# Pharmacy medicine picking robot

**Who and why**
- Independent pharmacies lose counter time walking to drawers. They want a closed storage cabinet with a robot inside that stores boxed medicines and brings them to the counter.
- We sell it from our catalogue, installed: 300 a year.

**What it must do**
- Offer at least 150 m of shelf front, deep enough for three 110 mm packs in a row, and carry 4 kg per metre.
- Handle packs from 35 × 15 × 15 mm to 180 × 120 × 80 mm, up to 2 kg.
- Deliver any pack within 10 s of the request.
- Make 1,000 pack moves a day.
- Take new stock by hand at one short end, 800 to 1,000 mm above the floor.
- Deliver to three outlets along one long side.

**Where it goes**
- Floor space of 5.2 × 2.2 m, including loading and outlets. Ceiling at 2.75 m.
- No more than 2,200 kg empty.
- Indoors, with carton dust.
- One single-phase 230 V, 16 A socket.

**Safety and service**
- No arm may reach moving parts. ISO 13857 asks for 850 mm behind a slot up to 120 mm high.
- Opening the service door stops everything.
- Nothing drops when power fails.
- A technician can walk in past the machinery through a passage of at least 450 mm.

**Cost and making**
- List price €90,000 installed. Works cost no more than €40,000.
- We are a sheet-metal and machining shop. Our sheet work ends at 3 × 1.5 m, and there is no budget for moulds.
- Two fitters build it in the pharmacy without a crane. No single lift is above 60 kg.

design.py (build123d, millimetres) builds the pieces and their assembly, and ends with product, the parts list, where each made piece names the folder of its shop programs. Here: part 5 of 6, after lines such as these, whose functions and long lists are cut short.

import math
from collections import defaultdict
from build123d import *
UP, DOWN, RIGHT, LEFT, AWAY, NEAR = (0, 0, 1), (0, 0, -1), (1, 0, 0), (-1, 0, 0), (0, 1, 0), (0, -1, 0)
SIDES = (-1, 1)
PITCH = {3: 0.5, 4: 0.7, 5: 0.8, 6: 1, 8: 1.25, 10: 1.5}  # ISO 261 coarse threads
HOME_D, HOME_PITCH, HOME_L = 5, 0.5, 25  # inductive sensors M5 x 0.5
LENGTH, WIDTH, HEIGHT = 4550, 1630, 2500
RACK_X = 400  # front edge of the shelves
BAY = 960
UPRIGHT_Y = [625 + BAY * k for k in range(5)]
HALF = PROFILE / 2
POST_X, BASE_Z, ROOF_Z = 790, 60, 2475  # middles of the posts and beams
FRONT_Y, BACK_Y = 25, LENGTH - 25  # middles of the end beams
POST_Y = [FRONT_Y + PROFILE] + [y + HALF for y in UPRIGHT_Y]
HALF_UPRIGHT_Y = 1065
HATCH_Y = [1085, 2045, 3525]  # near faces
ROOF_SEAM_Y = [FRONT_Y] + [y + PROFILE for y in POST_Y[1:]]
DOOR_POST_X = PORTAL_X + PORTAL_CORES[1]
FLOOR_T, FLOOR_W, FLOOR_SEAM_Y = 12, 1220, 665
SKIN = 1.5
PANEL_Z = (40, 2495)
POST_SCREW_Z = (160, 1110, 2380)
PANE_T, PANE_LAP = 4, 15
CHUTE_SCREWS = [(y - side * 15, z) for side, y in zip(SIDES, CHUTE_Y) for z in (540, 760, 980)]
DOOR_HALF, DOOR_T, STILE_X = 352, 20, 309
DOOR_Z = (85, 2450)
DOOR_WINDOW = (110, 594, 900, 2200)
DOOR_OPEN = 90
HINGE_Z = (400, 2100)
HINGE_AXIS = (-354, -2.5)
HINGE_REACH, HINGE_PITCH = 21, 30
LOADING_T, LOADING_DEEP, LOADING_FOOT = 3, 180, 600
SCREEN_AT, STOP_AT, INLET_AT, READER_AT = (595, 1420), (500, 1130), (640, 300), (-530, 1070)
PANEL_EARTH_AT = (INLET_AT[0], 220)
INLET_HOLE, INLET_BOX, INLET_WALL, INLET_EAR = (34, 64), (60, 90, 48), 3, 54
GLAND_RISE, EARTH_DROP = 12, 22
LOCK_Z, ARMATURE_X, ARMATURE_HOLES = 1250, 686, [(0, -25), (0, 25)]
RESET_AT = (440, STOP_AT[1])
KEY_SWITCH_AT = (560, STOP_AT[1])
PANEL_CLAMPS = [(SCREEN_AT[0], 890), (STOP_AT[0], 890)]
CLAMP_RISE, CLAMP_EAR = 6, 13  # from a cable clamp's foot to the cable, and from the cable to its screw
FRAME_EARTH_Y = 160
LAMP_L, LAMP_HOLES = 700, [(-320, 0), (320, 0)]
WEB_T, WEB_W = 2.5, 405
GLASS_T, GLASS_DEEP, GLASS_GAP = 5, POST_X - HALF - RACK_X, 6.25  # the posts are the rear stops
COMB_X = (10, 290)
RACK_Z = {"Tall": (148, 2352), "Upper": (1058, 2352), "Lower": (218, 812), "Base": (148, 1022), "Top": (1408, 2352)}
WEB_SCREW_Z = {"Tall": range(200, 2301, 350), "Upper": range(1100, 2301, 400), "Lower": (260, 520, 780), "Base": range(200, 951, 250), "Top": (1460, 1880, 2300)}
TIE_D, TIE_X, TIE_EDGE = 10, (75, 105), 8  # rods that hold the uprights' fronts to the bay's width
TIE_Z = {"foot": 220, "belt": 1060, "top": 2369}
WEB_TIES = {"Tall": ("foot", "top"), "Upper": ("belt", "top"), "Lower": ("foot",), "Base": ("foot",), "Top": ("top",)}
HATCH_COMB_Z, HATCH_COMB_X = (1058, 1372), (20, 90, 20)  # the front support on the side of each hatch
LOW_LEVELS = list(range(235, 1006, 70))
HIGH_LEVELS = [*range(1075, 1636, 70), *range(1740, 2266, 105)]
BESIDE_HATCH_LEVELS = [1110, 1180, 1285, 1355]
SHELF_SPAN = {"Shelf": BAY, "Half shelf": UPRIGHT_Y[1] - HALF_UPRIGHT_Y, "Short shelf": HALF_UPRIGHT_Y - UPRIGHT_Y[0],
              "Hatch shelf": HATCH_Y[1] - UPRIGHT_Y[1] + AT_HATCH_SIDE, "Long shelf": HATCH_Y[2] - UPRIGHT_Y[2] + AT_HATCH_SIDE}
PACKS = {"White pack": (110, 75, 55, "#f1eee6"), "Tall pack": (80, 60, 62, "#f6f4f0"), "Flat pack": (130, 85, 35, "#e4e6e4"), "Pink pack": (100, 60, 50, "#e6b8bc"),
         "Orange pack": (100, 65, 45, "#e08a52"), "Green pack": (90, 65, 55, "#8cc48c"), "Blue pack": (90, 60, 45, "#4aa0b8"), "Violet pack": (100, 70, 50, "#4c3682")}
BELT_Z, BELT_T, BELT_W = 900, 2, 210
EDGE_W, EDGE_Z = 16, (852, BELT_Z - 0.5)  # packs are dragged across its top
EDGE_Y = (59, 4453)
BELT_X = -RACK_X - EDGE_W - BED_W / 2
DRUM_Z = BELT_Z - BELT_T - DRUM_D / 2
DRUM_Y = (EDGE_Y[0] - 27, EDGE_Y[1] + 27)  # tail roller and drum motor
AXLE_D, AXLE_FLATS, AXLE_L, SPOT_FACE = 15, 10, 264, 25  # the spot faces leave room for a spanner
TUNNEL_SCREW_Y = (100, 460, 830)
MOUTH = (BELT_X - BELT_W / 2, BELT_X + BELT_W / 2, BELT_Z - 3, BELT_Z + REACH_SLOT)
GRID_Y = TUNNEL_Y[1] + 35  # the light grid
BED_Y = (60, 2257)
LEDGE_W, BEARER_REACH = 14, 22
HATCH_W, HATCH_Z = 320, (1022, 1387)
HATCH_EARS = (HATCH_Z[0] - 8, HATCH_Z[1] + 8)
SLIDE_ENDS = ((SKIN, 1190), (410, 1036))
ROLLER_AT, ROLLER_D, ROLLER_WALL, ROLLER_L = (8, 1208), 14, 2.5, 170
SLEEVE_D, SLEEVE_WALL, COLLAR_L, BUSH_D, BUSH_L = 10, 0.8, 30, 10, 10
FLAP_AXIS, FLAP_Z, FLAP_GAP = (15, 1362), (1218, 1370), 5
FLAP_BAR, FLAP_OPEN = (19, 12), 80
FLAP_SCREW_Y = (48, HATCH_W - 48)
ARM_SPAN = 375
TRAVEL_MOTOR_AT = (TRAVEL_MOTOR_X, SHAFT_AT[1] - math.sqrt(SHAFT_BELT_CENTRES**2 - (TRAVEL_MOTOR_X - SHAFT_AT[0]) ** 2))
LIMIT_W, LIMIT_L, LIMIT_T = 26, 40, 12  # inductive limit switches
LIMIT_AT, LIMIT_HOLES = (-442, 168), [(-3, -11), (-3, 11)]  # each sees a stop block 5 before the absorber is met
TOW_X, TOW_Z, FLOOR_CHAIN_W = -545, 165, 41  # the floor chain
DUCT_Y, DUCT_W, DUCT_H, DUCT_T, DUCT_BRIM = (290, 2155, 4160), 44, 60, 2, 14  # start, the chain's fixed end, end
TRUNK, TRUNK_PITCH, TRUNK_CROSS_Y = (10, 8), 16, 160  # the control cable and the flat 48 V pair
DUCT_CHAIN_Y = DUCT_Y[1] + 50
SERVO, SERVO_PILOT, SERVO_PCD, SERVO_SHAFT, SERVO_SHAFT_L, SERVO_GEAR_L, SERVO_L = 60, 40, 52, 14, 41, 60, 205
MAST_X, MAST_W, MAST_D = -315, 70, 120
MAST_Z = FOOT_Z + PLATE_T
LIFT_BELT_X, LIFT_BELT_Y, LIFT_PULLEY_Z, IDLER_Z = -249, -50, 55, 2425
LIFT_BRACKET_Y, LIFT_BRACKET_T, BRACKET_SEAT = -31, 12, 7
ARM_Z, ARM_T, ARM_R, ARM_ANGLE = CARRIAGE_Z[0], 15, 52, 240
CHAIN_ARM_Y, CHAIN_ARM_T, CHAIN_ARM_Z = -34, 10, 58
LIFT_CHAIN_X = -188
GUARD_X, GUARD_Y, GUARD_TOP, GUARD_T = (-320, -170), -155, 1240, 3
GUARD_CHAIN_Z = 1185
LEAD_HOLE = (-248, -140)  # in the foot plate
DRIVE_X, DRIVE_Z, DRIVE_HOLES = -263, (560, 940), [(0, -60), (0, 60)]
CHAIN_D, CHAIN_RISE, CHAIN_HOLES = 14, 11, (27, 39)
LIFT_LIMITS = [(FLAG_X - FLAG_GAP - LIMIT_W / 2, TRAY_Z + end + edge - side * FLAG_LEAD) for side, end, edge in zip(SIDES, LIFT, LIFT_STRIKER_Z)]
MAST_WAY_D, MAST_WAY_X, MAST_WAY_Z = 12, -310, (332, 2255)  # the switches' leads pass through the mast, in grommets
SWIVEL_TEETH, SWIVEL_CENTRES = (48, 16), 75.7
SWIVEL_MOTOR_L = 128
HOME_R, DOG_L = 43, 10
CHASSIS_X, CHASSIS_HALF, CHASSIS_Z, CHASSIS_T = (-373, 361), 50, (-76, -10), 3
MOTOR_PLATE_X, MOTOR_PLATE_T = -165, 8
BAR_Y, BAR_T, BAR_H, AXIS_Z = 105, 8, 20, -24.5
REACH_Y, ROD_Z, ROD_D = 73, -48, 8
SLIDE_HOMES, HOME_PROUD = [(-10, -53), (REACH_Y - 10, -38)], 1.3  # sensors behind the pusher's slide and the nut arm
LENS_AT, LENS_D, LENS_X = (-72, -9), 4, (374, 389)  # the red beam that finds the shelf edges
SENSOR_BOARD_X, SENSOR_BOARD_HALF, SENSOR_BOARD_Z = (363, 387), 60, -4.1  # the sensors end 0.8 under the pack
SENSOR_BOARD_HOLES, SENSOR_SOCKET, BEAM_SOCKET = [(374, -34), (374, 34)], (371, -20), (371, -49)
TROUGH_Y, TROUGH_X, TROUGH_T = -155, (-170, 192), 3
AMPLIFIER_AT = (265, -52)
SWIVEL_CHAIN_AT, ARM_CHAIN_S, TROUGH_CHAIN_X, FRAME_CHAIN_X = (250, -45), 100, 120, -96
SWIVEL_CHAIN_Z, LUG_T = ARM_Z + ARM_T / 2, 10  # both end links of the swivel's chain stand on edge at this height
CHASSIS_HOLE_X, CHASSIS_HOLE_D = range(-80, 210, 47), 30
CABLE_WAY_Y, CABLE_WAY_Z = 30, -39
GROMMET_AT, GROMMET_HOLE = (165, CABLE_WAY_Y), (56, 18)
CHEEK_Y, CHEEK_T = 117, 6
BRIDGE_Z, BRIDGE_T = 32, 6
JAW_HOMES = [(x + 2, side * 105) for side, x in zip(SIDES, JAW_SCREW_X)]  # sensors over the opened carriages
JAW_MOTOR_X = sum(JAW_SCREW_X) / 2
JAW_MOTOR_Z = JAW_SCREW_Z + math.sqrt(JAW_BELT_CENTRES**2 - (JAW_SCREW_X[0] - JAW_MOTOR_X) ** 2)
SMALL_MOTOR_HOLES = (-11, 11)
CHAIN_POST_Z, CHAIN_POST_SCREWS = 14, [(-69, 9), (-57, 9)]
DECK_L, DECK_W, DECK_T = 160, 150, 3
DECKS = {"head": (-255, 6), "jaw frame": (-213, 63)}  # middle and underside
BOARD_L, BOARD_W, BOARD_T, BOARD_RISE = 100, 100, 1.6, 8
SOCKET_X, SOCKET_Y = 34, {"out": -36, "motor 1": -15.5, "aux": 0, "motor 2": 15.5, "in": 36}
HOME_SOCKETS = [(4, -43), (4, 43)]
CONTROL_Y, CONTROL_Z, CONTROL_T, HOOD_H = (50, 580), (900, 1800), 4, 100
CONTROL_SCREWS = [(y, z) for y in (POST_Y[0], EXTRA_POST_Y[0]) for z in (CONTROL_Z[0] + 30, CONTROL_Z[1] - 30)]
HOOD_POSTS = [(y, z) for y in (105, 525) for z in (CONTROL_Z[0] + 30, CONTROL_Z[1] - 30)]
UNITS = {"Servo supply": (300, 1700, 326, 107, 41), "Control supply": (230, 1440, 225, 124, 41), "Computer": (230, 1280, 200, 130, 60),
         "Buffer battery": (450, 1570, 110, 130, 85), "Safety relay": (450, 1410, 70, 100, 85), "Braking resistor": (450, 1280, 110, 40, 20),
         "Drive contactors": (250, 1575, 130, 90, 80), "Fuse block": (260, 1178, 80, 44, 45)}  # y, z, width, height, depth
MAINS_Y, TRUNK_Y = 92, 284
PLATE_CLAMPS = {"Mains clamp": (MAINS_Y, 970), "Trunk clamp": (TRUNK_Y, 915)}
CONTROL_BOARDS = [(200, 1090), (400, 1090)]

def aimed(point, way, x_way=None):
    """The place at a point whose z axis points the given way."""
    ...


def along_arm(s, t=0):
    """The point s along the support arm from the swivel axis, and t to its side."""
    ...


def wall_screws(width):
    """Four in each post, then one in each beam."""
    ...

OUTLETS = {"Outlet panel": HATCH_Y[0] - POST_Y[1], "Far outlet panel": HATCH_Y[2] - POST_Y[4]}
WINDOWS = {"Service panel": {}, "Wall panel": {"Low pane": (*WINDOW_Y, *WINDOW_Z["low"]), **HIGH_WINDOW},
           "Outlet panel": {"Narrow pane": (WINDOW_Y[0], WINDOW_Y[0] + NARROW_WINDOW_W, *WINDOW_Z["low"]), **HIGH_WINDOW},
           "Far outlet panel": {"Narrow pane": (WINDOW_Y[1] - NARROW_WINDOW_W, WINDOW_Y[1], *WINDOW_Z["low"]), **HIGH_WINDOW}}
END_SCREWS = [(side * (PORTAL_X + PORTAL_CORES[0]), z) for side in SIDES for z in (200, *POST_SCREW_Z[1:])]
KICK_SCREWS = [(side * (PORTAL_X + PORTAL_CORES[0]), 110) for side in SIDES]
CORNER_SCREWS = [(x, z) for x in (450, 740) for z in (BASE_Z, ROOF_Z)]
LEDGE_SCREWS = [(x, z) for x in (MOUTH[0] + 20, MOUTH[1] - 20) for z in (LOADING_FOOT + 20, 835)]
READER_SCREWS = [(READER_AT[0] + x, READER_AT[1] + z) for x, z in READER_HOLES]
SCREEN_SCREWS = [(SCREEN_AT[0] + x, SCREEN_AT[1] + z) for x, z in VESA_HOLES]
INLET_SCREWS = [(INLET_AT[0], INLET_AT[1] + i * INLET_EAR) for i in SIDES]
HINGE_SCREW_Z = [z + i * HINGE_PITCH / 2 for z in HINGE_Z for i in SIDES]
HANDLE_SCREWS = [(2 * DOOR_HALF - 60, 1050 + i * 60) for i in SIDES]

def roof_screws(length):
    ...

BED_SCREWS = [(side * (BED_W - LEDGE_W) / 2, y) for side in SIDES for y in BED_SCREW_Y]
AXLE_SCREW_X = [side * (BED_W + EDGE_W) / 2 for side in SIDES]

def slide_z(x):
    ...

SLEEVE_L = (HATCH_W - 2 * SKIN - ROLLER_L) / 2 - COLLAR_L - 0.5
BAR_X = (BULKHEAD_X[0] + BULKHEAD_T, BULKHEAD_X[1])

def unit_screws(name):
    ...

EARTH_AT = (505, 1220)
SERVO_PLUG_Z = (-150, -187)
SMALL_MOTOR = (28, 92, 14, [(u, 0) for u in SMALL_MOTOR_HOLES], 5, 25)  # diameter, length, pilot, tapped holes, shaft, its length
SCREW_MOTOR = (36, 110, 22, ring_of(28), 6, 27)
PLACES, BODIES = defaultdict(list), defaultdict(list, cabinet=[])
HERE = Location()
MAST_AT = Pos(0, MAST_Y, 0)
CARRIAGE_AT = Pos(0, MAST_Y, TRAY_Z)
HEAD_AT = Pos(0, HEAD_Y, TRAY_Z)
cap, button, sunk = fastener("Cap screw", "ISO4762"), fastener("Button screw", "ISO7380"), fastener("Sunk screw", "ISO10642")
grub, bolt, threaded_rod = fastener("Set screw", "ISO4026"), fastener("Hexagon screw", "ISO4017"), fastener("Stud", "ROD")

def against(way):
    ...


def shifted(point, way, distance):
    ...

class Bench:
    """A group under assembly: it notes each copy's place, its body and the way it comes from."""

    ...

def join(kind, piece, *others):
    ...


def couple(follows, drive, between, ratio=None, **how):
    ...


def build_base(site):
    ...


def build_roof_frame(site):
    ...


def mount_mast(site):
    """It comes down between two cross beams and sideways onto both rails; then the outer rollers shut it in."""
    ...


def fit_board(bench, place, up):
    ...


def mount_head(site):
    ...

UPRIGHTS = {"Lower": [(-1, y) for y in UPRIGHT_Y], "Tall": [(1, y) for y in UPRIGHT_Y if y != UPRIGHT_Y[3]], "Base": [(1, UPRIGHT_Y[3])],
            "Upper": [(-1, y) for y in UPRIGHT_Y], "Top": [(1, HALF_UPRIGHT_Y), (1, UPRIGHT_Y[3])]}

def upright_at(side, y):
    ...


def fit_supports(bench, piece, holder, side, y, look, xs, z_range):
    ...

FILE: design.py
def hang_uprights(site, kind):
    for k, (side, y) in enumerate(UPRIGHTS[kind], 1):
        upright = Bench(f"{kind.lower()} upright {k}")
        web = upright.put(f"{kind} upright", upright_at(side, y))
        for look, face, last in ((-1, y - WEB_T, UPRIGHT_Y[0]), (1, y, UPRIGHT_Y[-1])):
            if y != last:
                fit_supports(upright, f"{kind} support", web, side, face, look, COMB_X, RACK_Z[kind])
        site.bolt_on(upright, HERE, AWAY, [(side * POST_X, y, z) for z in WEB_SCREW_Z[kind]], thick=WEB_T, travel=20)


def tie_uprights(site):
    rods = {BAY: "Tie rod", SHELF_SPAN["Half shelf"]: "Half tie rod", SHELF_SPAN["Short shelf"]: "Short tie rod"}
    past_supports = {"foot": -85, "belt": -15, "top": -11}
    for side in SIDES:
        for tie, z in TIE_Z.items():
            row = sorted(y for kind, places in UPRIGHTS.items() for s, y in places if s == side and tie in WEB_TIES[kind])
            for k, (near, far) in enumerate(zip(row, row[1:])):
                x = side * (RACK_X + TIE_X[k % 2])
                site.put(rods[far - near], aimed((x, near, z), AWAY), UP, 20)
                site.by_the_aisle(x, (0, 0, past_supports[tie]))
                site.screw(button(5, 12), [(x, near - WEB_T, z)], AWAY)
                site.screw(button(5, 12), [(x, far, z)], NEAR)


def build_infeed():
    infeed = Bench("infeed", Pos(X=BELT_X))
    infeed.put("Front edge rail")
    for y in BED_Y:
        infeed.put("Belt bed", Pos(0, y, BELT_Z - BELT_T))
    infeed.put("Rear edge rail", come=LEFT)
    infeed.screw(sunk(4, 10), [(x, y + dy, BELT_Z - BELT_T) for y in BED_Y for x, dy in BED_SCREWS], DOWN)
    tail, across = Bench("tail roller", infeed.origin), lambda y: aimed((0, y, DRUM_Z), RIGHT, UP)
    roller = tail.put("Tail roller", across(DRUM_Y[0]), body="tail roller")
    for side in SIDES:
        inner, outer = tail.unit("Bearing 6002 inner", "Bearing 6002 outer", "tail roller", aimed((side * BELT_W / 2, DRUM_Y[0], DRUM_Z), (-side, 0, 0)), (side, 0, 0))
        join("press", outer, roller)
        join("press", inner, "Belt axle-1")
    tail.put("Belt axle", across(DRUM_Y[0]), RIGHT, 280)
    drum = Bench("drum motor", infeed.origin)
    drum.unit("Drum motor axle", "Drum motor shell", "infeed", across(DRUM_Y[1]), UP)
    for group, y, way in zip((tail, drum), DRUM_Y, (AWAY, NEAR)):
        group.screw(bolt(6, 50), [(x, y - way[1] * AXLE_FLATS / 2, DRUM_Z) for x in AXLE_SCREW_X], way)
        group.put_all("Nut M6", [aimed((x, y + way[1] * AXLE_FLATS / 2, DRUM_Z), way) for x in AXLE_SCREW_X], way)
        infeed.mount(group, against(way), 60)
    infeed.joint("infeed", "hinge", (0, DRUM_Y[1], DRUM_Z), LEFT)
    infeed.joint("tail roller", "hinge", (0, DRUM_Y[0], DRUM_Z), LEFT)
    couple("tail roller", "infeed", [roller, "Drum motor shell-1"], belt=infeed.lay("Infeed belt", Pos(0, sum(DRUM_Y) / 2, DRUM_Z)))
    infeed.put("Light grid", Pos(0, GRID_Y, EDGE_Z[1]))
    infeed.screw(button(4, 12), [(x, GRID_Y, EDGE_Z[1] + 4) for x in AXLE_SCREW_X], DOWN)
    infeed.put("Infeed tunnel")
    infeed.screw(button(4, 10), [(x, y, EDGE_Z[1] + SKIN) for x in AXLE_SCREW_X for y in TUNNEL_SCREW_Y], DOWN)
    return infeed


def build_hatch(k, y):
    hatch, flap, roller = Bench(f"hatch {k}", Pos(RACK_X, y)), f"flap {k}", f"hatch roller {k}"
    (ax, az), (rx, rz), (sx, sz) = FLAP_AXIS, ROLLER_AT, SLIDE_ENDS[0]
    sides = [hatch.put("Hatch side")]
    across = [hatch.put("Hatch apron", come=AWAY), hatch.put("Hatch roof", come=AWAY)]
    sides.append(hatch.put("Hatch motor side", Pos(Y=HATCH_W - SKIN), AWAY))
    back = hatch.put("Hatch back", come=RIGHT)
    slope = math.atan(slide_z(0) - slide_z(1))
    join("weld", hatch.put("Hatch slide", Pos(sx, 0, sz) * Rot(Y=math.degrees(slope)), (math.cos(slope), 0, -math.sin(slope)), 440), back, across[0])
    for side in sides:
        join("weld", side, back, *across)
    rack = Bench("supports")
    fit_supports(rack, "Hatch support", sides[0], 1, y, -1, (HATCH_COMB_X[k - 1], COMB_X[1]), HATCH_COMB_Z)
    hatch.steps += rack.steps

    axle = Bench(roller, hatch.origin)
    tube = axle.put("Hatch roller", aimed((rx, HATCH_W / 2, rz), AWAY), body=roller)
    for side in SIDES:
        join("press", tube, axle.put("Rod bush", aimed((rx, (HATCH_W + side * ROLLER_L) / 2, rz), (0, -side, 0)), (0, side, 0), body=roller))
    axle.put("Roller axle", aimed((rx, HATCH_W / 2, rz), AWAY), AWAY, 260)
    for side in SIDES:
        for piece, inset in (("Roller sleeve", COLLAR_L + SLEEVE_L / 2), ("Roller collar", COLLAR_L / 2)):
            axle.put(piece, aimed((rx, HATCH_W / 2 + side * (HATCH_W / 2 - SKIN - inset - 0.2), rz), AWAY), (0, side, 0), 90)
    hatch.mount(axle, LEFT, 30)
    hatch.joint(roller, "hinge", (rx, HATCH_W / 2, rz), AWAY)
    hatch.screw(button(3, 8), [(rx, 0, rz)], AWAY)
    hatch.screw(button(3, 8), [(rx, HATCH_W, rz)], NEAR)

    join("press", hatch.put("Flap bush", aimed((ax, SKIN + 3, az), NEAR), AWAY, 10), sides[0])
    bar = hatch.put("Flap bar", come=LEFT, body=flap)
    join("press", hatch.put("Flap pin", aimed((ax, -1.5, az), AWAY), NEAR, 25, flap), bar)
    hatch.unit("Flap gear motor", "Flap motor shaft", flap, aimed((ax, HATCH_W, az), NEAR, DOWN), AWAY)
    hatch.screw(button(3, 8), [(ax, HATCH_W - SKIN, az + dz) for dz in SMALL_MOTOR_HOLES], AWAY)
    hatch.by_way_of((0, -50, 0), (30, 0, 0), (0, 0, -60), (-100, 0, 0))
    hatch.screw(grub(3, 4), [(ax, HATCH_W - 15, az - FLAP_BAR[1] / 2)], UP, flap)
    hatch.by_way_of((0, 0, -30), (0, -50, 0), (-100, 0, 0))
    hatch.put("Flap", come=LEFT, body=flap)
    hatch.screw(sunk(3, 10), [(0, v, az) for v in FLAP_SCREW_Y], RIGHT, flap)
    hatch.joint(flap, "hinge", (ax, HATCH_W / 2, az), NEAR, range=(0, FLAP_OPEN))
    return hatch


def build_controls(site):
    wall = POST_X - HALF
    plate, face = Bench("control plate", Pos(X=wall)), -CONTROL_T
    plate.put("Control plate")
    for name, (y, z, *_) in UNITS.items():
        plate.put(name, aimed((face, y, z), LEFT), LEFT)
        plate.screw(button(4, 6), [(face - 2, u, v) for u, v in unit_screws(name)], RIGHT)
    plate.put("Earth lug", aimed((face, *EARTH_AT), LEFT), LEFT)
    plate.screw(button(4, 6), [(face - 0.8, *EARTH_AT)], RIGHT)
    for name, (y, z) in PLATE_CLAMPS.items():
        plate.put(name, aimed((face, y, z), LEFT), LEFT)
        plate.screw(button(4, 6), [(face - 2, y + CLAMP_EAR, z)], RIGHT)
    for y, z in CONTROL_BOARDS:
        fit_board(plate, aimed((face, y, z), LEFT, DOWN), LEFT)
    plate.put_all("Hood standoff", [aimed((face, y, z), LEFT) for y, z in HOOD_POSTS], LEFT)
    site.bolt_on(plate, HERE, RIGHT, [(wall, y, z) for y, z in CONTROL_SCREWS], thick=CONTROL_T, travel=120)
    site.put("Control hood", Pos(X=wall), LEFT, 120)
    site.screw(button(4, 8), [(wall + face - HOOD_H - SKIN, y, z) for y, z in HOOD_POSTS], RIGHT)
    site.bolt_on("Frame earth lug", aimed((wall, FRAME_EARTH_Y, BASE_Z), LEFT), RIGHT, level=[(wall, FRAME_EARTH_Y, BASE_Z)], travel=20)
    lock = [(DOOR_POST_X, FRONT_Y + HALF, LOCK_Z + i * 25) for i in SIDES]
    site.slot_nuts(lock, NEAR, UP)
    site.put("Door lock", Pos(DOOR_POST_X, FRONT_Y + HALF, LOCK_Z), AWAY)
    site.by_the_aisle(DOOR_POST_X, (0, 60, 0))
    site.screw(button(6, 14), [shifted(p, AWAY, 4) for p in lock], NEAR)


ABOVE_HATCH = [z for z in HIGH_LEVELS if z > HATCH_Z[1]]
AT_HATCH = [z for z in HIGH_LEVELS if z < HATCH_Z[1]]
SHELVING = [(-1, y, "Shelf", [z for z in LOW_LEVELS if z < EDGE_Z[0] - 100] + HIGH_LEVELS) for y in UPRIGHT_Y[:-1]] + [
    (1, UPRIGHT_Y[0], "Shelf", LOW_LEVELS), (1, UPRIGHT_Y[0], "Hatch shelf", AT_HATCH), (1, UPRIGHT_Y[0], "Short shelf", ABOVE_HATCH), (1, HALF_UPRIGHT_Y, "Half shelf", ABOVE_HATCH),
    (1, UPRIGHT_Y[1], "Hatch shelf", BESIDE_HATCH_LEVELS), (1, UPRIGHT_Y[2], "Long shelf", AT_HATCH), *[(1, y, "Shelf", LOW_LEVELS + ABOVE_HATCH) for y in UPRIGHT_Y[1:-1]]]

# The stock on each (side, bay) by level: a letter a place, the first of a pack's name. Only the front row
PACK_PITCH = 102
STOCK = {(-1, 0): {1425: "     TOP ", 1355: "     TV  ", 1145: "      WW ", 1075: "      WW "},
         (-1, 1): {1495: "W W W W  ", 1425: "TTWTOOWTT", 1355: "TPTWTTWTT", 1285: " W W  TT ", 1215: "TT G     ", 1145: "WPW W    ", 1075: "OW F     ",
                   725: "  PPW  W ", 655: " B  W W  ", 585: " W  W  W ", 515: "  W P W W", 445: "   W  W  "},
         (-1, 2): {1425: "TT W W W ", 1355: "TW T P T ", 1285: " W W     ", 1215: "  V V V  ", 725: " B       ", 585: "P W      ", 445: "W  W     ", 375: " T  T    ", 305: "W  W     "},
         (-1, 3): {1425: "T W      ", 1355: "T        "},
         (1, 0): {1425: "     TWWT", 935: "     WW W", 865: "       F "},
         (1, 1): {1495: "W W W W  ", 1425: "TPTTWPTW ", 1355: "VT       ", 1180: "T        ", 1110: "W        ", 1005: "O V      ", 935: "    F F W", 795: " P  G G  ", 725: "  W  W   ", 585: "     O W "},
         (1, 2): {1495: "W W W W  ", 1425: "TT T P T ", 1355: "T T T W  ", 1285: "T W      ", 1215: "P W      ", 1075: "    O    ", 935: " W  P    ", 795: "  O  W   ", 655: " W  W    ", 515: "W  W  W  ", 375: "  W   O  ", 305: "    W O  "},
         (1, 3): {1495: "W  W     ", 1425: "P  W     "}}


def fill_racks(site):
    kinds = {name[0]: name for name in PACKS}
    for side, start, piece, levels in SHELVING:
        end = start + SHELF_SPAN[piece] - WEB_T
        bay = int((start - UPRIGHT_Y[0]) // BAY)
        x = side * (RACK_X + GLASS_DEEP / 2)
        shelves = site.put_all(piece, [Pos(x, (start + end) / 2, z) for z in levels])
        site.by_the_aisle(x)
        packs = []
        for shelf, z in zip(shelves, levels):
            for k, letter in enumerate(STOCK[side, bay].get(z, "")):
                y = UPRIGHT_Y[bay] + 70 + k * PACK_PITCH
                if letter != " " and start < y < end:
                    packs.append(site.copy(kinds[letter], Pos(side * (RACK_X + 6 + PACKS[kinds[letter]][0] / 2), y, z)))
                    join("rests", packs[-1], shelf)
        if packs:
            site.step(packs, (-side, 0, 0), 150)
            site.by_the_aisle(x)
    for kind, places in UPRIGHTS.items():
        for k, (side, y) in enumerate(places, 1):
            join("clamp", site.put(f"{kind} trim", upright_at(side, y), (-side, 0, 0), 30), f"{kind} upright-{k}")


def glaze(site, sheet, piece, place, come):
    join("glue", site.put(piece, place, come), sheet)


def fit_chute(wall, y):
    place, chute = Pos(SKIN, y), Bench(f"chute on {wall.name}", wall.origin)
    shaft, tray = chute.put("Outlet chute", place), chute.put("Outlet tray", place, DOWN)
    join("weld", shaft, tray, chute.put("Chute lid", place))
    join("glue", chute.put("Tray mat", place), tray)
    wall.mount(chute, RIGHT, 60)
    wall.screw(button(5, 12), [(0, y + v, z) for v, z in CHUTE_SCREWS], RIGHT)
    wall.put_all("Nut M5", [aimed((2 * SKIN, y + v, z), RIGHT) for v, z in CHUTE_SCREWS], RIGHT, 15)

def build_walls(site):
    for side, names in ((-1, ["Wall panel"] * 4), (1, ["Outlet panel", "Outlet panel", "Wall panel", "Far outlet panel"])):
        for piece, y0, y1 in zip(["Service panel", *names], POST_Y, POST_Y[1:]):
            x = side * (POST_X + HALF)
            wall = Bench(f"wall at {x:g}, {y0:g}", Pos(x, y0 if side > 0 else y1) * Rot(Z=90 - 90 * side))
            sheet = wall.put(piece)
            if piece in OUTLETS:
                fit_chute(wall, OUTLETS[piece])
            for pane, (u0, u1, z0, z1) in WINDOWS[piece].items():
                glaze(wall, sheet, pane, aimed((SKIN + PANE_T, (u0 + u1) / 2, (z0 + z1) / 2), RIGHT), RIGHT)
            points = [wall.point((0, y, z)) for y, z in wall_screws(y1 - y0)]
            site.bolt_on(wall, HERE, (-side, 0, 0), points[:-2], points[-2:])
    back = BACK_Y + HALF
    site.bolt_on("Kick strip", Pos(Y=back), NEAR, [(x, back, z) for x, z in KICK_SCREWS])
    site.bolt_on("End panel", Pos(Y=back), NEAR, [(x, back, z) for x, z in END_SCREWS])
    for side, place in zip(SIDES, (Pos(Y=back) * Rot(Z=180), Pos(0, back, sum(PANEL_Z)) * Rot(X=180))):
        site.bolt_on("Corner panel", place, NEAR, level=[(side * x, back, z) for x, z in CORNER_SCREWS])


def close_cabinet(site):
    front = FRONT_Y - HALF
    for y0, y1 in zip(ROOF_SEAM_Y, ROOF_SEAM_Y[1:]):
        roof = Bench(f"roof at {y0}", Pos(0, y0, PANEL_Z[1]))
        roof.put("Roof panel" if y1 - y0 == BAY else "Front roof panel")
        roof.put("Light strip", aimed((0, (y1 - y0) / 2, 0), DOWN), DOWN)
        roof.screw(button(4, 8), [(x, (y1 - y0) / 2, SKIN) for x, _ in LAMP_HOLES], DOWN)
        site.bolt_on(roof, HERE, DOWN, level=[roof.point((x, y, 0)) for x, y in roof_screws(y1 - y0)])

    left, right = Bench("input station", Pos(Y=front)), Bench("operator station", Pos(Y=front))
    outside = lambda x, z: aimed((x, -SKIN, z), NEAR)
    left.put("Input panel")
    left.put("Loading ledge", Pos(Y=-SKIN), NEAR)
    left.screw(button(6, 12), [(x, -SKIN - LOADING_T, z) for x, z in LEDGE_SCREWS], AWAY)
    left.put_all("Nut M6", [aimed((x, 0, z), AWAY) for x, z in LEDGE_SCREWS], AWAY, 15)
    left.put("Code reader", outside(*READER_AT), NEAR)
    left.screw(button(4, 8), [(x, 0, z) for x, z in READER_SCREWS], NEAR)
    site.slot_nuts([(-DOOR_POST_X, front, z) for z in HINGE_SCREW_Z], AWAY, UP)
    site.bolt_on(left, HERE, AWAY, level=[(-x, front, z) for x, z in CORNER_SCREWS])
    sheet = right.put("Operator panel")
    right.put("Touch screen", outside(*SCREEN_AT), NEAR)
    right.screw(button(4, 8), [(x, 0, z) for x, z in SCREEN_SCREWS], NEAR)
    right.put("Stop button", outside(*STOP_AT), NEAR)
    right.put("Reset button", outside(*RESET_AT), NEAR)
    right.put("Key switch", outside(*KEY_SWITCH_AT), NEAR)
    right.put_all("Stop button ring", [aimed((x, 0, z), AWAY) for x, z in (STOP_AT, RESET_AT, KEY_SWITCH_AT)], AWAY)
    right.put_all("Lead clamp", [aimed((x, 0, z), AWAY) for x, z in PANEL_CLAMPS], AWAY)
    right.screw(button(4, 8), [(x + CLAMP_EAR, -SKIN, z) for x, z in PANEL_CLAMPS], AWAY)
    right.put_all("Nut M4", [aimed((x + CLAMP_EAR, 2, z), AWAY) for x, z in PANEL_CLAMPS], AWAY, 10)
    x, z = PANEL_EARTH_AT
    right.screw(button(4, 8), [(x, -SKIN, z)], AWAY)
    right.put("Earth lug", aimed((x, 0, z), AWAY), AWAY, 10)
    right.put("Nut M4", aimed((x, 0.8, z), AWAY), AWAY, 10)
    join("snap", right.put("Mains inlet", outside(*INLET_AT), NEAR), sheet)
    right.put("Inlet box", aimed((INLET_AT[0], 0, INLET_AT[1]), AWAY, LEFT), AWAY)
    right.screw(button(4, 10), [(x, -SKIN, z) for x, z in INLET_SCREWS], AWAY)
    right.put_all("Nut M4", [aimed((x, INLET_WALL, z), AWAY) for x, z in INLET_SCREWS], AWAY, 10)
    right.put("Cable gland", aimed((INLET_AT[0], INLET_BOX[2], INLET_AT[1] + GLAND_RISE), AWAY), AWAY, 15)
    site.bolt_on(right, HERE, AWAY, [(DOOR_POST_X, front, POST_SCREW_Z[1])], [(x, front, z) for x, z in CORNER_SCREWS])

    axis = Pos(*HINGE_AXIS)
    door = Bench("door", axis * Rot(Z=-DOOR_OPEN) * axis.inverse() * Pos(-DOOR_HALF, front - SKIN), "door")
    sheet = door.put("Door")
    join("weld", sheet, *door.put_all("Door stile", [Pos(DOOR_HALF + side * STILE_X, SKIN + DOOR_T / 2, sum(DOOR_Z) / 2) for side in SIDES], AWAY))
    glaze(door, sheet, "Door pane", aimed((sum(DOOR_WINDOW[:2]) / 2, SKIN, sum(DOOR_WINDOW[2:]) / 2), NEAR), AWAY)
    door.put("Door handle", Pos(HANDLE_SCREWS[0][0], 0, HANDLE_SCREWS[0][1] + 60), NEAR)
    door.screw(button(6, 12), [(x, SKIN, z) for x, z in HANDLE_SCREWS], NEAR)
    door.put("Lock armature", aimed((ARMATURE_X, SKIN, LOCK_Z), AWAY), AWAY)
    door.screw(button(4, 8), [(ARMATURE_X, 0, LOCK_Z + z) for _, z in ARMATURE_HOLES], AWAY)
    for z in HINGE_Z:
        door.step([site.copy("Hinge frame leaf", axis * Pos(Z=z)), site.copy("Hinge door leaf", axis * Pos(Z=z) * Rot(Z=-DOOR_OPEN), "door")], NEAR, 40)
    x = HINGE_AXIS[0] + HINGE_REACH + DOOR_HALF
    door.screw(button(6, 12), [(x, -3, z) for z in HINGE_SCREW_Z], AWAY)
    door.put_all("Nut M6", [aimed((x, SKIN, z), AWAY) for z in HINGE_SCREW_Z], AWAY, 15)
    site.mount(door, NEAR, 60)
    site.screw(button(6, 14), [(-DOOR_POST_X, front - SKIN - 3, z) for z in HINGE_SCREW_Z], AWAY)
    site.joint("door", "hinge", (*HINGE_AXIS, HINGE_Z[0]), UP, range=(-20, DOOR_OPEN), holds_by="hand")


def build_cabinet():
    """The frame is closed at the top before anything hangs on it, and braced by its walls before the glass goes in."""
    site = Bench("site")
    build_base(site)
    build_roof_frame(site)
    for k, y in enumerate(HATCH_Y, 1):
        site.bolt_on(build_hatch(k, y), HERE, RIGHT, [(POST_X - HALF, y, z) for z in HATCH_EARS], travel=420, aisle_from=(RACK_X + POST_X) / 2)
    for kind in ("Lower", "Tall", "Base", "Top"):
        hang_uprights(site, kind)
    site.mount(build_infeed(), UP, 100)
    site.by_way_of((0, 0, 20), (0, -LENGTH, 0))
    site.screw(button(6, 12), [(BELT_X + x, y - WEB_T / 2 - BEARER_REACH, EDGE_Z[0] - WEB_T) for y in UPRIGHT_Y for x in AXLE_SCREW_X], UP)
    hang_uprights(site, "Upper")
    tie_uprights(site)
    build_controls(site)
    build_walls(site)
    fill_racks(site)
    mount_mast(site)
    mount_head(site)
    close_cabinet(site)
    return site.steps


def copies(name, piece):
    return [place * piece for place in PLACES[name]]


# ======== Cables but for the chains

BODY_AT = {"cabinet": HERE, "mast": MAST_AT, "carriage": CARRIAGE_AT, "head": HEAD_AT, "jaw frame": HEAD_AT}
PLATE_FACE = POST_X - HALF - CONTROL_T
RISER_X = PLATE_FACE - CLAMP_RISE  # leads pass the hood's lips here
ON_FLOOR, UNDER_ROOF = FLOOR_T + 6, ROOF_Z - 30


def cable(d, *runs, finish="black rubber"):
    """Each run is a body and the corners of the cable's way on it; it bends with a radius of three diameters."""
    through = []
    for body, *corners in runs:
        spots = [Vector(*corner) + BODY_AT[body].position for corner in corners]
        ways = [(b - a).normalized() for a, b in zip(spots, spots[1:])]
        stations = [(spots[0], ways[0])]
        for spot, before, after in zip(spots[1:], ways, ways[1:]):
            reach = 3 * d * math.tan(math.radians(before.get_angle(after)) / 2)
            stations += [(spot - before * reach, before), (spot + after * reach, after)]
        through += [[body, [round(v, 2) for v in spot], [round(v, 4) for v in way]] for spot, way in stations + [(spots[-1], ways[-1])]]
    return {"d": d, "finish": finish, "through": through}


def fixed(d, *corners, finish="grey rubber"):
    return cable(d, ("cabinet", *corners), finish=finish)


def port(unit, side, along, x=RISER_X):
    """A terminal on the given side of a control unit, so far along from that side's middle."""
    y, z, width, height, _ = UNITS[unit]
    return (x, y + side[1] * width / 2, z + along) if side[1] else (x, y + along, z + side[2] * height / 2)


def via_y(y, end):
    return (end[0], y, end[2]), end


def via_z(z, end):
    return (end[0], end[1], z), end


def bridged(d, start, y, end):
    return fixed(d, *via_y(y, start)[::-1], *via_y(y, end))


def wall_socket(board, name):
    """The last two corners of a lead that plugs into a board on the control plate."""
    y, z = CONTROL_BOARDS[board]
    return [(PLATE_FACE - BOARD_RISE - BOARD_T - rise, y - SOCKET_Y[name], z - SOCKET_X) for rise in (24, 2)]


def from_below(z, board, name):
    over, socket = wall_socket(board, name)
    return (RISER_X, over[1], z), (RISER_X, over[1], CONTROL_Z[0] + 40), (*over[:2], CONTROL_Z[0] + 100), over, socket


def from_above(k):
    """Down behind the hood to the computer's k-th output."""
    y = 540 + 6 * k
    return (RISER_X - 40, y, UNDER_ROOF), (RISER_X, y, UNDER_ROOF), *via_y(y, port("Computer", AWAY, -30 - 10 * k))


def cabinet_cables():
    front, under_hood = FRONT_Y - HALF - SKIN, CONTROL_Z[0] - 40
    (ix, iz), (sx, sz), (bx, bz), (rx, rz) = INLET_AT, SCREEN_AT, STOP_AT, READER_AT
    axle_end, grid = (BELT_X - AXLE_L / 2, DRUM_Y[1], DRUM_Z), (BELT_X, GRID_Y - 34, MOUTH[3] + SKIN + 4)
    lamps = [(y0 + y1) / 2 for y0, y1 in zip(ROOF_SEAM_Y, ROOF_SEAM_Y[1:])]
    lamp = lambda y, side: [(LAMP_L / 2, y + side * 6, PANEL_Z[1] - 6), (LAMP_L / 2 + 30, y + side * 6, PANEL_Z[1] - 6), (LAMP_L / 2 + 30, y + side * 50, UNDER_ROOF)]
    flap = lambda y, z, board, name: fixed(4, *via_y(y + 20, (RACK_X + FLAP_AXIS[0], y, FLAP_AXIS[1]))[::-1], (POST_X, y + 20, FLAP_AXIS[1]),
                                           (POST_X, y + 20, z), (RISER_X, y - 20, z), *from_below(z, board, name))
    screen, button, lock = port("Computer", DOWN, 92), port("Safety relay", DOWN, 25, 735), port("Safety relay", DOWN, 10, 735)
    feed, bus, on_panel = wall_socket(0, "in"), wall_socket(0, "aux")[1], FRONT_Y - HALF + CLAMP_RISE
    to_relay = lambda end: [(RISER_X, end[1], under_hood), (RISER_X, end[1], 1150), *via_z(1200, end)]
    live, earth, over_rail = (ix, front + 28, iz + GLAND_RISE), (ix, front + 28, iz - EARTH_DROP), ROOF_Z - 10
    across = lambda x, y, k: [(x, y, over_rail), (-200, y, over_rail), (RACK_X, y, UNDER_ROOF), *from_above(k)]
    return [
        fixed(7, live, (ix, 110, live[2]), (RISER_X, 110, live[2]), (RISER_X, 110, 450), (RISER_X, MAINS_Y, 650), *via_y(MAINS_Y, port("Servo supply", NEAR, -40))),
        fixed(3, earth, (ix, 550, earth[2]), (PLATE_FACE - 2, 550, earth[2]), *via_y(550, (PLATE_FACE - 2, EARTH_AT[0] + 4.5, EARTH_AT[1])), finish="green rubber"),
        fixed(3, earth, (ix, 66, earth[2]), (ix, 66, PANEL_EARTH_AT[1] - 25), *via_z(PANEL_EARTH_AT[1] - 25, (ix, front + 4, PANEL_EARTH_AT[1] - 4.5)), finish="green rubber"),
        fixed(3, earth, (ix, 120, earth[2]), (ix, 120, BASE_Z), *via_y(120, (POST_X - HALF - 2, FRAME_EARTH_Y - 7, BASE_Z)), finish="green rubber"),
        fixed(7, port("Servo supply", DOWN, -150), port("Control supply", UP, -80)),
        fixed(8, port("Servo supply", DOWN, -50, 750), port("Drive contactors", UP, 0, 750)),
        fixed(7, port("Buffer battery", NEAR, 30, 740), port("Drive contactors", AWAY, 25, 740)),
        bridged(5, port("Drive contactors", AWAY, -5, 750), 380, port("Safety relay", NEAR, 30, 750)),
        bridged(8, port("Drive contactors", AWAY, -25, 700), 372, port("Fuse block", AWAY, 8, 730)),
        fixed(4, port("Computer", DOWN, 20, 740), port("Fuse block", UP, -10, 740)),
        bridged(7, port("Control supply", AWAY, 40, 735), 368, port("Buffer battery", NEAR, -30, 735)),
        bridged(6, port("Buffer battery", NEAR, -50, 715), 355, port("Computer", AWAY, 40, 715)),
        fixed(6, port("Buffer battery", DOWN, 0), port("Safety relay", UP, 0)),
        fixed(6, port("Fuse block", AWAY, -12, 745), *via_z(UNITS["Fuse block"][1] - 12, port("Braking resistor", DOWN, -40, 752))),
        bridged(5, port("Safety relay", NEAR, -35, 725), 385, port("Computer", AWAY, 25, 725)),
        fixed(6, *via_y(feed[0][1], port("Fuse block", NEAR, 0, feed[0][0]))[::-1], *feed),
        fixed(4, *via_z(bus[2], port("Computer", DOWN, bus[1] - UNITS["Computer"][0], 712))[::-1], bus),
        fixed(6, *wall_socket(0, "out")[::-1], *wall_socket(1, "in")),
        *[flap(y + HATCH_W + SMALL_MOTOR[1], *socket) for y, socket in zip(HATCH_Y, ((95, 0, "motor 2"), (115, 1, "motor 1"), (105, 1, "motor 2")))],
        fixed(5, axle_end, (-RISER_X, *axle_end[1:]), (-RISER_X, DRUM_Y[1], ON_FLOOR), (-RISER_X, 95, ON_FLOOR), (700, 95, ON_FLOOR), (700, 95, 110), *from_below(110, 0, "motor 1")),
        fixed(4, *via_y(94, grid)[::-1], *across(BELT_X, 94, 1)),
        fixed(4, (rx, front, rz), (rx, 70, rz), *across(rx, 70, 0)),
        fixed(4, *lamp(lamps[0], -1), *from_above(2)),
        *[fixed(4, *lamp(near, 1), *lamp(far, -1)[::-1]) for near, far in zip(lamps, lamps[1:])],
        fixed(6, (sx, front, sz), (sx, 30, sz), (sx, 30, sz - 50), (sx, on_panel, sz - 120), (sx, on_panel, under_hood), (sx, screen[1], under_hood), *via_z(under_hood, screen)),
        *[bridged(3, (x, front + 45, bz + side * 6), 62, (bx + dx, front + 45, bz + side * 6)) for x, dx in ((RESET_AT[0], -7), (KEY_SWITCH_AT[0], 7)) for side in SIDES],
        fixed(6, (bx, front + 45, bz), (bx, 75, bz), (bx, 75, bz - 50), (bx, on_panel, bz - 160), (bx, on_panel, under_hood), (bx, button[1], under_hood), *to_relay(button)),
        fixed(5, (345, 60, LOCK_Z - 40), (345, 60, under_hood - 12), (bx + 20, 60, under_hood - 12), (bx + 20, lock[1], under_hood), *to_relay(lock)),
    ]


def mast_cables():
    duct_z, chain_y, carriage_y = FLOOR_T + DUCT_T + CHAIN_RISE, GUARD_Y + GUARD_T + CHAIN_RISE, CHAIN_ARM_Y - CHAIN_ARM_T / 2 - CHAIN_RISE
    (low, high), half, plug_x = DRIVE_Z, 75, SERVO / 2 + 50.2
    on_arm = lambda s, t, z: (along_arm(s, t)[0], along_arm(s, t)[1] + ARM_SPAN, z)
    beside_arm = lambda s, z=SWIVEL_CHAIN_Z: on_arm(s, ARM_R + CHAIN_RISE, z)
    drop = lambda y, x, z: [(LIFT_CHAIN_X, y, CHAIN_ARM_Z), (LIFT_CHAIN_X, y, 100), (x, y, 100), (x, y, z)]
    trunk = [(d, k * TRUNK_PITCH, TOW_X + (0.5 - k) * TRUNK_PITCH) for k, d in enumerate(TRUNK)]
    switch_x, switch_z, under_chain = LIMIT_AT[0] + LIMIT_W / 2, MAST_Z + LIMIT_T / 2, SWIVEL_CHAIN_Z - 38
    (way_out, way_in), behind, inside = MAST_WAY_Z, (MAST_D + LIMIT_T) / 2, MAST_D / 4
    lift_leads = [[(behind, LIFT_LIMITS[0][1] + LIMIT_L / 2), (behind, way_out)], [(behind, LIFT_LIMITS[1][1] - LIMIT_L / 2), (behind, way_in), (inside, way_in), (inside, way_out)]]
    to_drive = lambda x, y=GUARD_Y + 35: [(x, y, way_out), *via_z(way_out + 70, (x + 30, y, low - half))]
    return [
        *[fixed(d, port("Fuse block", DOWN, TRUNK_Y - off - UNITS["Fuse block"][0]), (RISER_X, TRUNK_Y - off, 800), (725, TRUNK_CROSS_Y - off, 400), (725, TRUNK_CROSS_Y - off, ON_FLOOR),
                (x, TRUNK_CROSS_Y - off, ON_FLOOR), (x, DUCT_Y[0] - 50, ON_FLOOR), (x, DUCT_Y[0] - 5, duct_z - 5), (x, DUCT_CHAIN_Y - 120, duct_z - 5), *via_y(DUCT_CHAIN_Y - 60, (x, DUCT_CHAIN_Y, duct_z)),
                finish="black rubber") for d, off, x in trunk],
        cable(CHAIN_D + 4, ("cabinet", (TOW_X, DUCT_CHAIN_Y, duct_z), (TOW_X, DUCT_CHAIN_Y + 20, duct_z)), ("mast", (TOW_X, 45, TOW_Z), (TOW_X, 25, TOW_Z))),
        *[cable(d, ("mast", (x, 25, TOW_Z), (x, -55, TOW_Z), (x, chain_y - 3, TOW_Z - off), *via_z(TOW_Z - off, (DRIVE_X - 12 + off, chain_y - 3, low - half)))) for d, off, x in trunk],
        cable(3, ("mast", (switch_x, LIMIT_AT[1], switch_z), (switch_x + 14, LIMIT_AT[1], switch_z), (switch_x + 14, 8 - LIMIT_AT[1], switch_z), (switch_x, 8 - LIMIT_AT[1], switch_z))),
        cable(3, ("mast", (switch_x, -LIMIT_AT[1], switch_z), (-370, -LIMIT_AT[1], switch_z), (-340, chain_y - 9, switch_z), *via_z(switch_z, (DRIVE_X - 22, chain_y - 9, low - half)))),
        *[cable(3, ("mast", *[(MAST_WAY_X + 2 * side, y, z) for y, z in lead], *to_drive(MAST_WAY_X + 2 * side))) for side, lead in zip(SIDES, lift_leads)],
        cable(10, ("mast", (DRIVE_X, chain_y, low + half), (DRIVE_X, chain_y, high - half))),
        *[cable(6, ("mast", (TRAVEL_MOTOR_AT[0] + plug_x, TRAVEL_MOTOR_AT[1], MAST_Z - z), (-206, TRAVEL_MOTOR_AT[1], MAST_Z - z), (-206, y, MAST_Z - z + 40),
                    (-206, y, high - 40), (DRIVE_X + 26, y, high - 40))) for z, y in zip(SERVO_PLUG_Z, (-140, -122))],
        *[cable(6, ("mast", (LIFT_BELT_X + plug_x, y, LIFT_PULLEY_Z), (x, y, LIFT_PULLEY_Z), (x, LEAD_HOLE[1] - 4 * side, LIFT_PULLEY_Z), *via_z(LIFT_PULLEY_Z, (LEAD_HOLE[0], LEAD_HOLE[1] - 4 * side, low - half))))
          for side, x, y in zip(SIDES, (-150, -142), [LIFT_BRACKET_Y + LIFT_BRACKET_T - z for z in SERVO_PLUG_Z])],
        *[cable(d, ("mast", (DRIVE_X, y, high + half), (DRIVE_X, y, GUARD_TOP - 14), *via_z(GUARD_TOP - 14, (LIFT_CHAIN_X, y, GUARD_CHAIN_Z)))) for d, y in ((6, chain_y), (5, chain_y + 6))],
        cable(CHAIN_D, ("mast", (LIFT_CHAIN_X, chain_y, GUARD_CHAIN_Z), (LIFT_CHAIN_X, chain_y, GUARD_CHAIN_Z - 20)), ("carriage", *via_z(CHAIN_ARM_Z - 120, (LIFT_CHAIN_X, carriage_y, CHAIN_ARM_Z)))),
        cable(6, ("carriage", *drop(carriage_y - 3, -140, under_chain), beside_arm(260, under_chain), beside_arm(20, under_chain), beside_arm(20), beside_arm(ARM_CHAIN_S))),
        cable(5, ("carriage", *drop(carriage_y + 3, -150, ARM_Z - 16), on_arm(260, 0, ARM_Z - 16), on_arm(SWIVEL_CENTRES + SWIVEL_MOTOR_L, 0, ARM_Z - 16))),
        cable(2, ("carriage", on_arm(0, HOME_R, ARM_Z - 7), on_arm(0, HOME_R, ARM_Z - 18), on_arm(30, 27, ARM_Z - 18), on_arm(SWIVEL_CENTRES - 22, 12, ARM_Z - 18))),
        cable(CHAIN_D, ("carriage", beside_arm(ARM_CHAIN_S), beside_arm(ARM_CHAIN_S + 50), on_arm(ARM_CHAIN_S + 50, ARM_R + 70, SWIVEL_CHAIN_Z), on_arm(ARM_CHAIN_S + 30, ARM_R + 100, SWIVEL_CHAIN_Z)),
              ("head", *via_y(SWIVEL_CHAIN_AT[1] - 20, (*SWIVEL_CHAIN_AT, SWIVEL_CHAIN_Z)))),
    ]


def deck_socket(body, name, rise=22):
    """The first two corners of a lead that leaves a board box; the home sensors' sockets go by number."""
    (x, z), (u, v) = DECKS[body], (SOCKET_X, SOCKET_Y[name]) if name in SOCKET_Y else HOME_SOCKETS[name]
    top = z + DECK_T + BOARD_RISE + BOARD_T
    return [(x + u, v, top + h) for h in (2, rise)]


def head_cables():
    way, under, trough_z, post_z = CABLE_WAY_Y, SWIVEL_CHAIN_Z, CHASSIS_Z[0] + CHAIN_RISE, CHAIN_POST_Z + CHAIN_RISE
    back, front = (DECKS["head"][0] + side * (DECK_L / 2 - 8) for side in SIDES)
    level, upper = (deck_socket(body, "in")[1][2] for body in DECKS)
    motor_end, hole, (ax, az) = MOTOR_PLATE_X - SCREW_MOTOR[1], CHASSIS_HOLE_X[-1], AMPLIFIER_AT
    forward = lambda name, y, z: [*deck_socket("head", name), (front, y, level), (front, y, z)]
    return [
        cable(6, ("head", *forward("in", way, -50), (GROMMET_AT[0] - 42, way, -50), (GROMMET_AT[0] + 48, way, under), (SWIVEL_CHAIN_AT[0], way, under), (*SWIVEL_CHAIN_AT, under))),
        cable(6, ("head", *forward("out", -way, -50), (hole, -way, -50), (hole, -60, -50), (hole, -88, trough_z), (hole, TROUGH_Y, trough_z), (TROUGH_CHAIN_X, TROUGH_Y, trough_z))),
        cable(4, ("head", *via_z(2, (front, way, -20))[::-1], *via_z(2, (front, -way, -20)))),  # the jaw frame's pair passes under the head board
        cable(4, ("head", *deck_socket("head", "motor 1", 18), (back, 0, level - 4), (back, 0, AXIS_Z), (motor_end, 0, AXIS_Z))),
        cable(4, ("head", *deck_socket("head", "motor 2", 18), (back, way, level - 4), (back, way, -3), (back, REACH_Y, -3), (motor_end - 25, REACH_Y, AXIS_Z), (motor_end, REACH_Y, AXIS_Z))),
        cable(3, ("head", *forward("aux", -way, CABLE_WAY_Z), (SENSOR_SOCKET[0], -way, CABLE_WAY_Z), (*SENSOR_SOCKET, -20), (*SENSOR_SOCKET, SENSOR_BOARD_Z - 2))),
        *[cable(2, ("head", *forward(k, side * (way + 4), -29), (-152, side * (way + 4), -29), (-141, y, z), (BAR_X[0] + HOME_PROUD - HOME_L, y, z))) for k, (side, (y, z)) in enumerate(zip(SIDES, SLIDE_HOMES))],
        cable(3, ("head", (ax + 35, -CHASSIS_HALF - 6, az), (BEAM_SOCKET[0], -CHASSIS_HALF - 6, az), (*BEAM_SOCKET, -20), (*BEAM_SOCKET, SENSOR_BOARD_Z - 2))),
        cable(2, ("head", (ax + 35, -CHASSIS_HALF - 8, az + 5), (ax + 47, -CHASSIS_HALF - 8, az + 5), (335, *LENS_AT), (LENS_X[0], *LENS_AT))),
        cable(CHAIN_D, ("head", (TROUGH_CHAIN_X, TROUGH_Y, trough_z), (TROUGH_CHAIN_X - 20, TROUGH_Y, trough_z)), ("jaw frame", (FRAME_CHAIN_X - 20, TROUGH_Y, post_z), (FRAME_CHAIN_X, TROUGH_Y, post_z))),
        cable(6, ("jaw frame", *deck_socket("jaw frame", "out"), (-110, SOCKET_Y["out"], upper), (-110, -100, upper), (-56, TROUGH_Y, upper), (-56, TROUGH_Y, post_z), (FRAME_CHAIN_X, TROUGH_Y, post_z))),
        *[cable(3, ("jaw frame", *deck_socket("jaw frame", name), (JAW_MOTOR_X, side * 12, upper), *via_y(side * 12, (JAW_MOTOR_X, side * (CHEEK_Y - SMALL_MOTOR[1]), JAW_MOTOR_Z))))
          for side, name in zip(SIDES, ("motor 1", "motor 2"))],
        cable(4, ("jaw frame", *deck_socket("jaw frame", "aux"), (-122, 0, upper), (-108, 0, 113), (-90.6, 0, 113))),
        *[cable(2, ("jaw frame", *deck_socket("jaw frame", k), (-190, side * 52, upper), (-125, side * 52, upper), (-125, side * 86, upper), *via_z(upper, (x, y, BRIDGE_Z + HOME_L))))
          for k, (side, (x, y)) in enumerate(zip(SIDES, JAW_HOMES))],
    ]


# ======== Materials, bought parts and drives

AL, EXTRUDED, SHEET, STEEL_SHEET, ACETAL = "aluminium 6061-T6", "aluminium 6063-T6", "aluminium 5052-H32", "steel DC01", "acetal (POM)"
BRIGHT, BLACK, WHITE, RACK_GREY = "aluminium", "#17181b paint", "#e6e3d6 paint", "#98a3a2 paint"


def made(material, finish, *names, **more):
    return {name: {"folder": name.lower().replace(" ", "_"), "material": material, "finish": finish, **more} for name in names}


def sold(title, material, finish, grams=None, threads=None, **more):
    return {"bought": title, "material": material, "finish": finish, **({"grams": grams} if grams else {}), **({"threads": threads} if threads else {}), **more}


def thread(points, way, d, length, male=False, pitch=None):
    starts = [(*p, 0)[:3] for p in points]
    return [{"male": male, "d": d, "pitch": pitch or PITCH[d], "from": p, "to": shifted(p, way, length)} for p in starts]


def tensioning_threads(x):
    return thread([(x, EDGE_Y[0], DRUM_Z)], AWAY, 6, 25) + thread([(x, EDGE_Y[1], DRUM_Z)], NEAR, 6, 25)
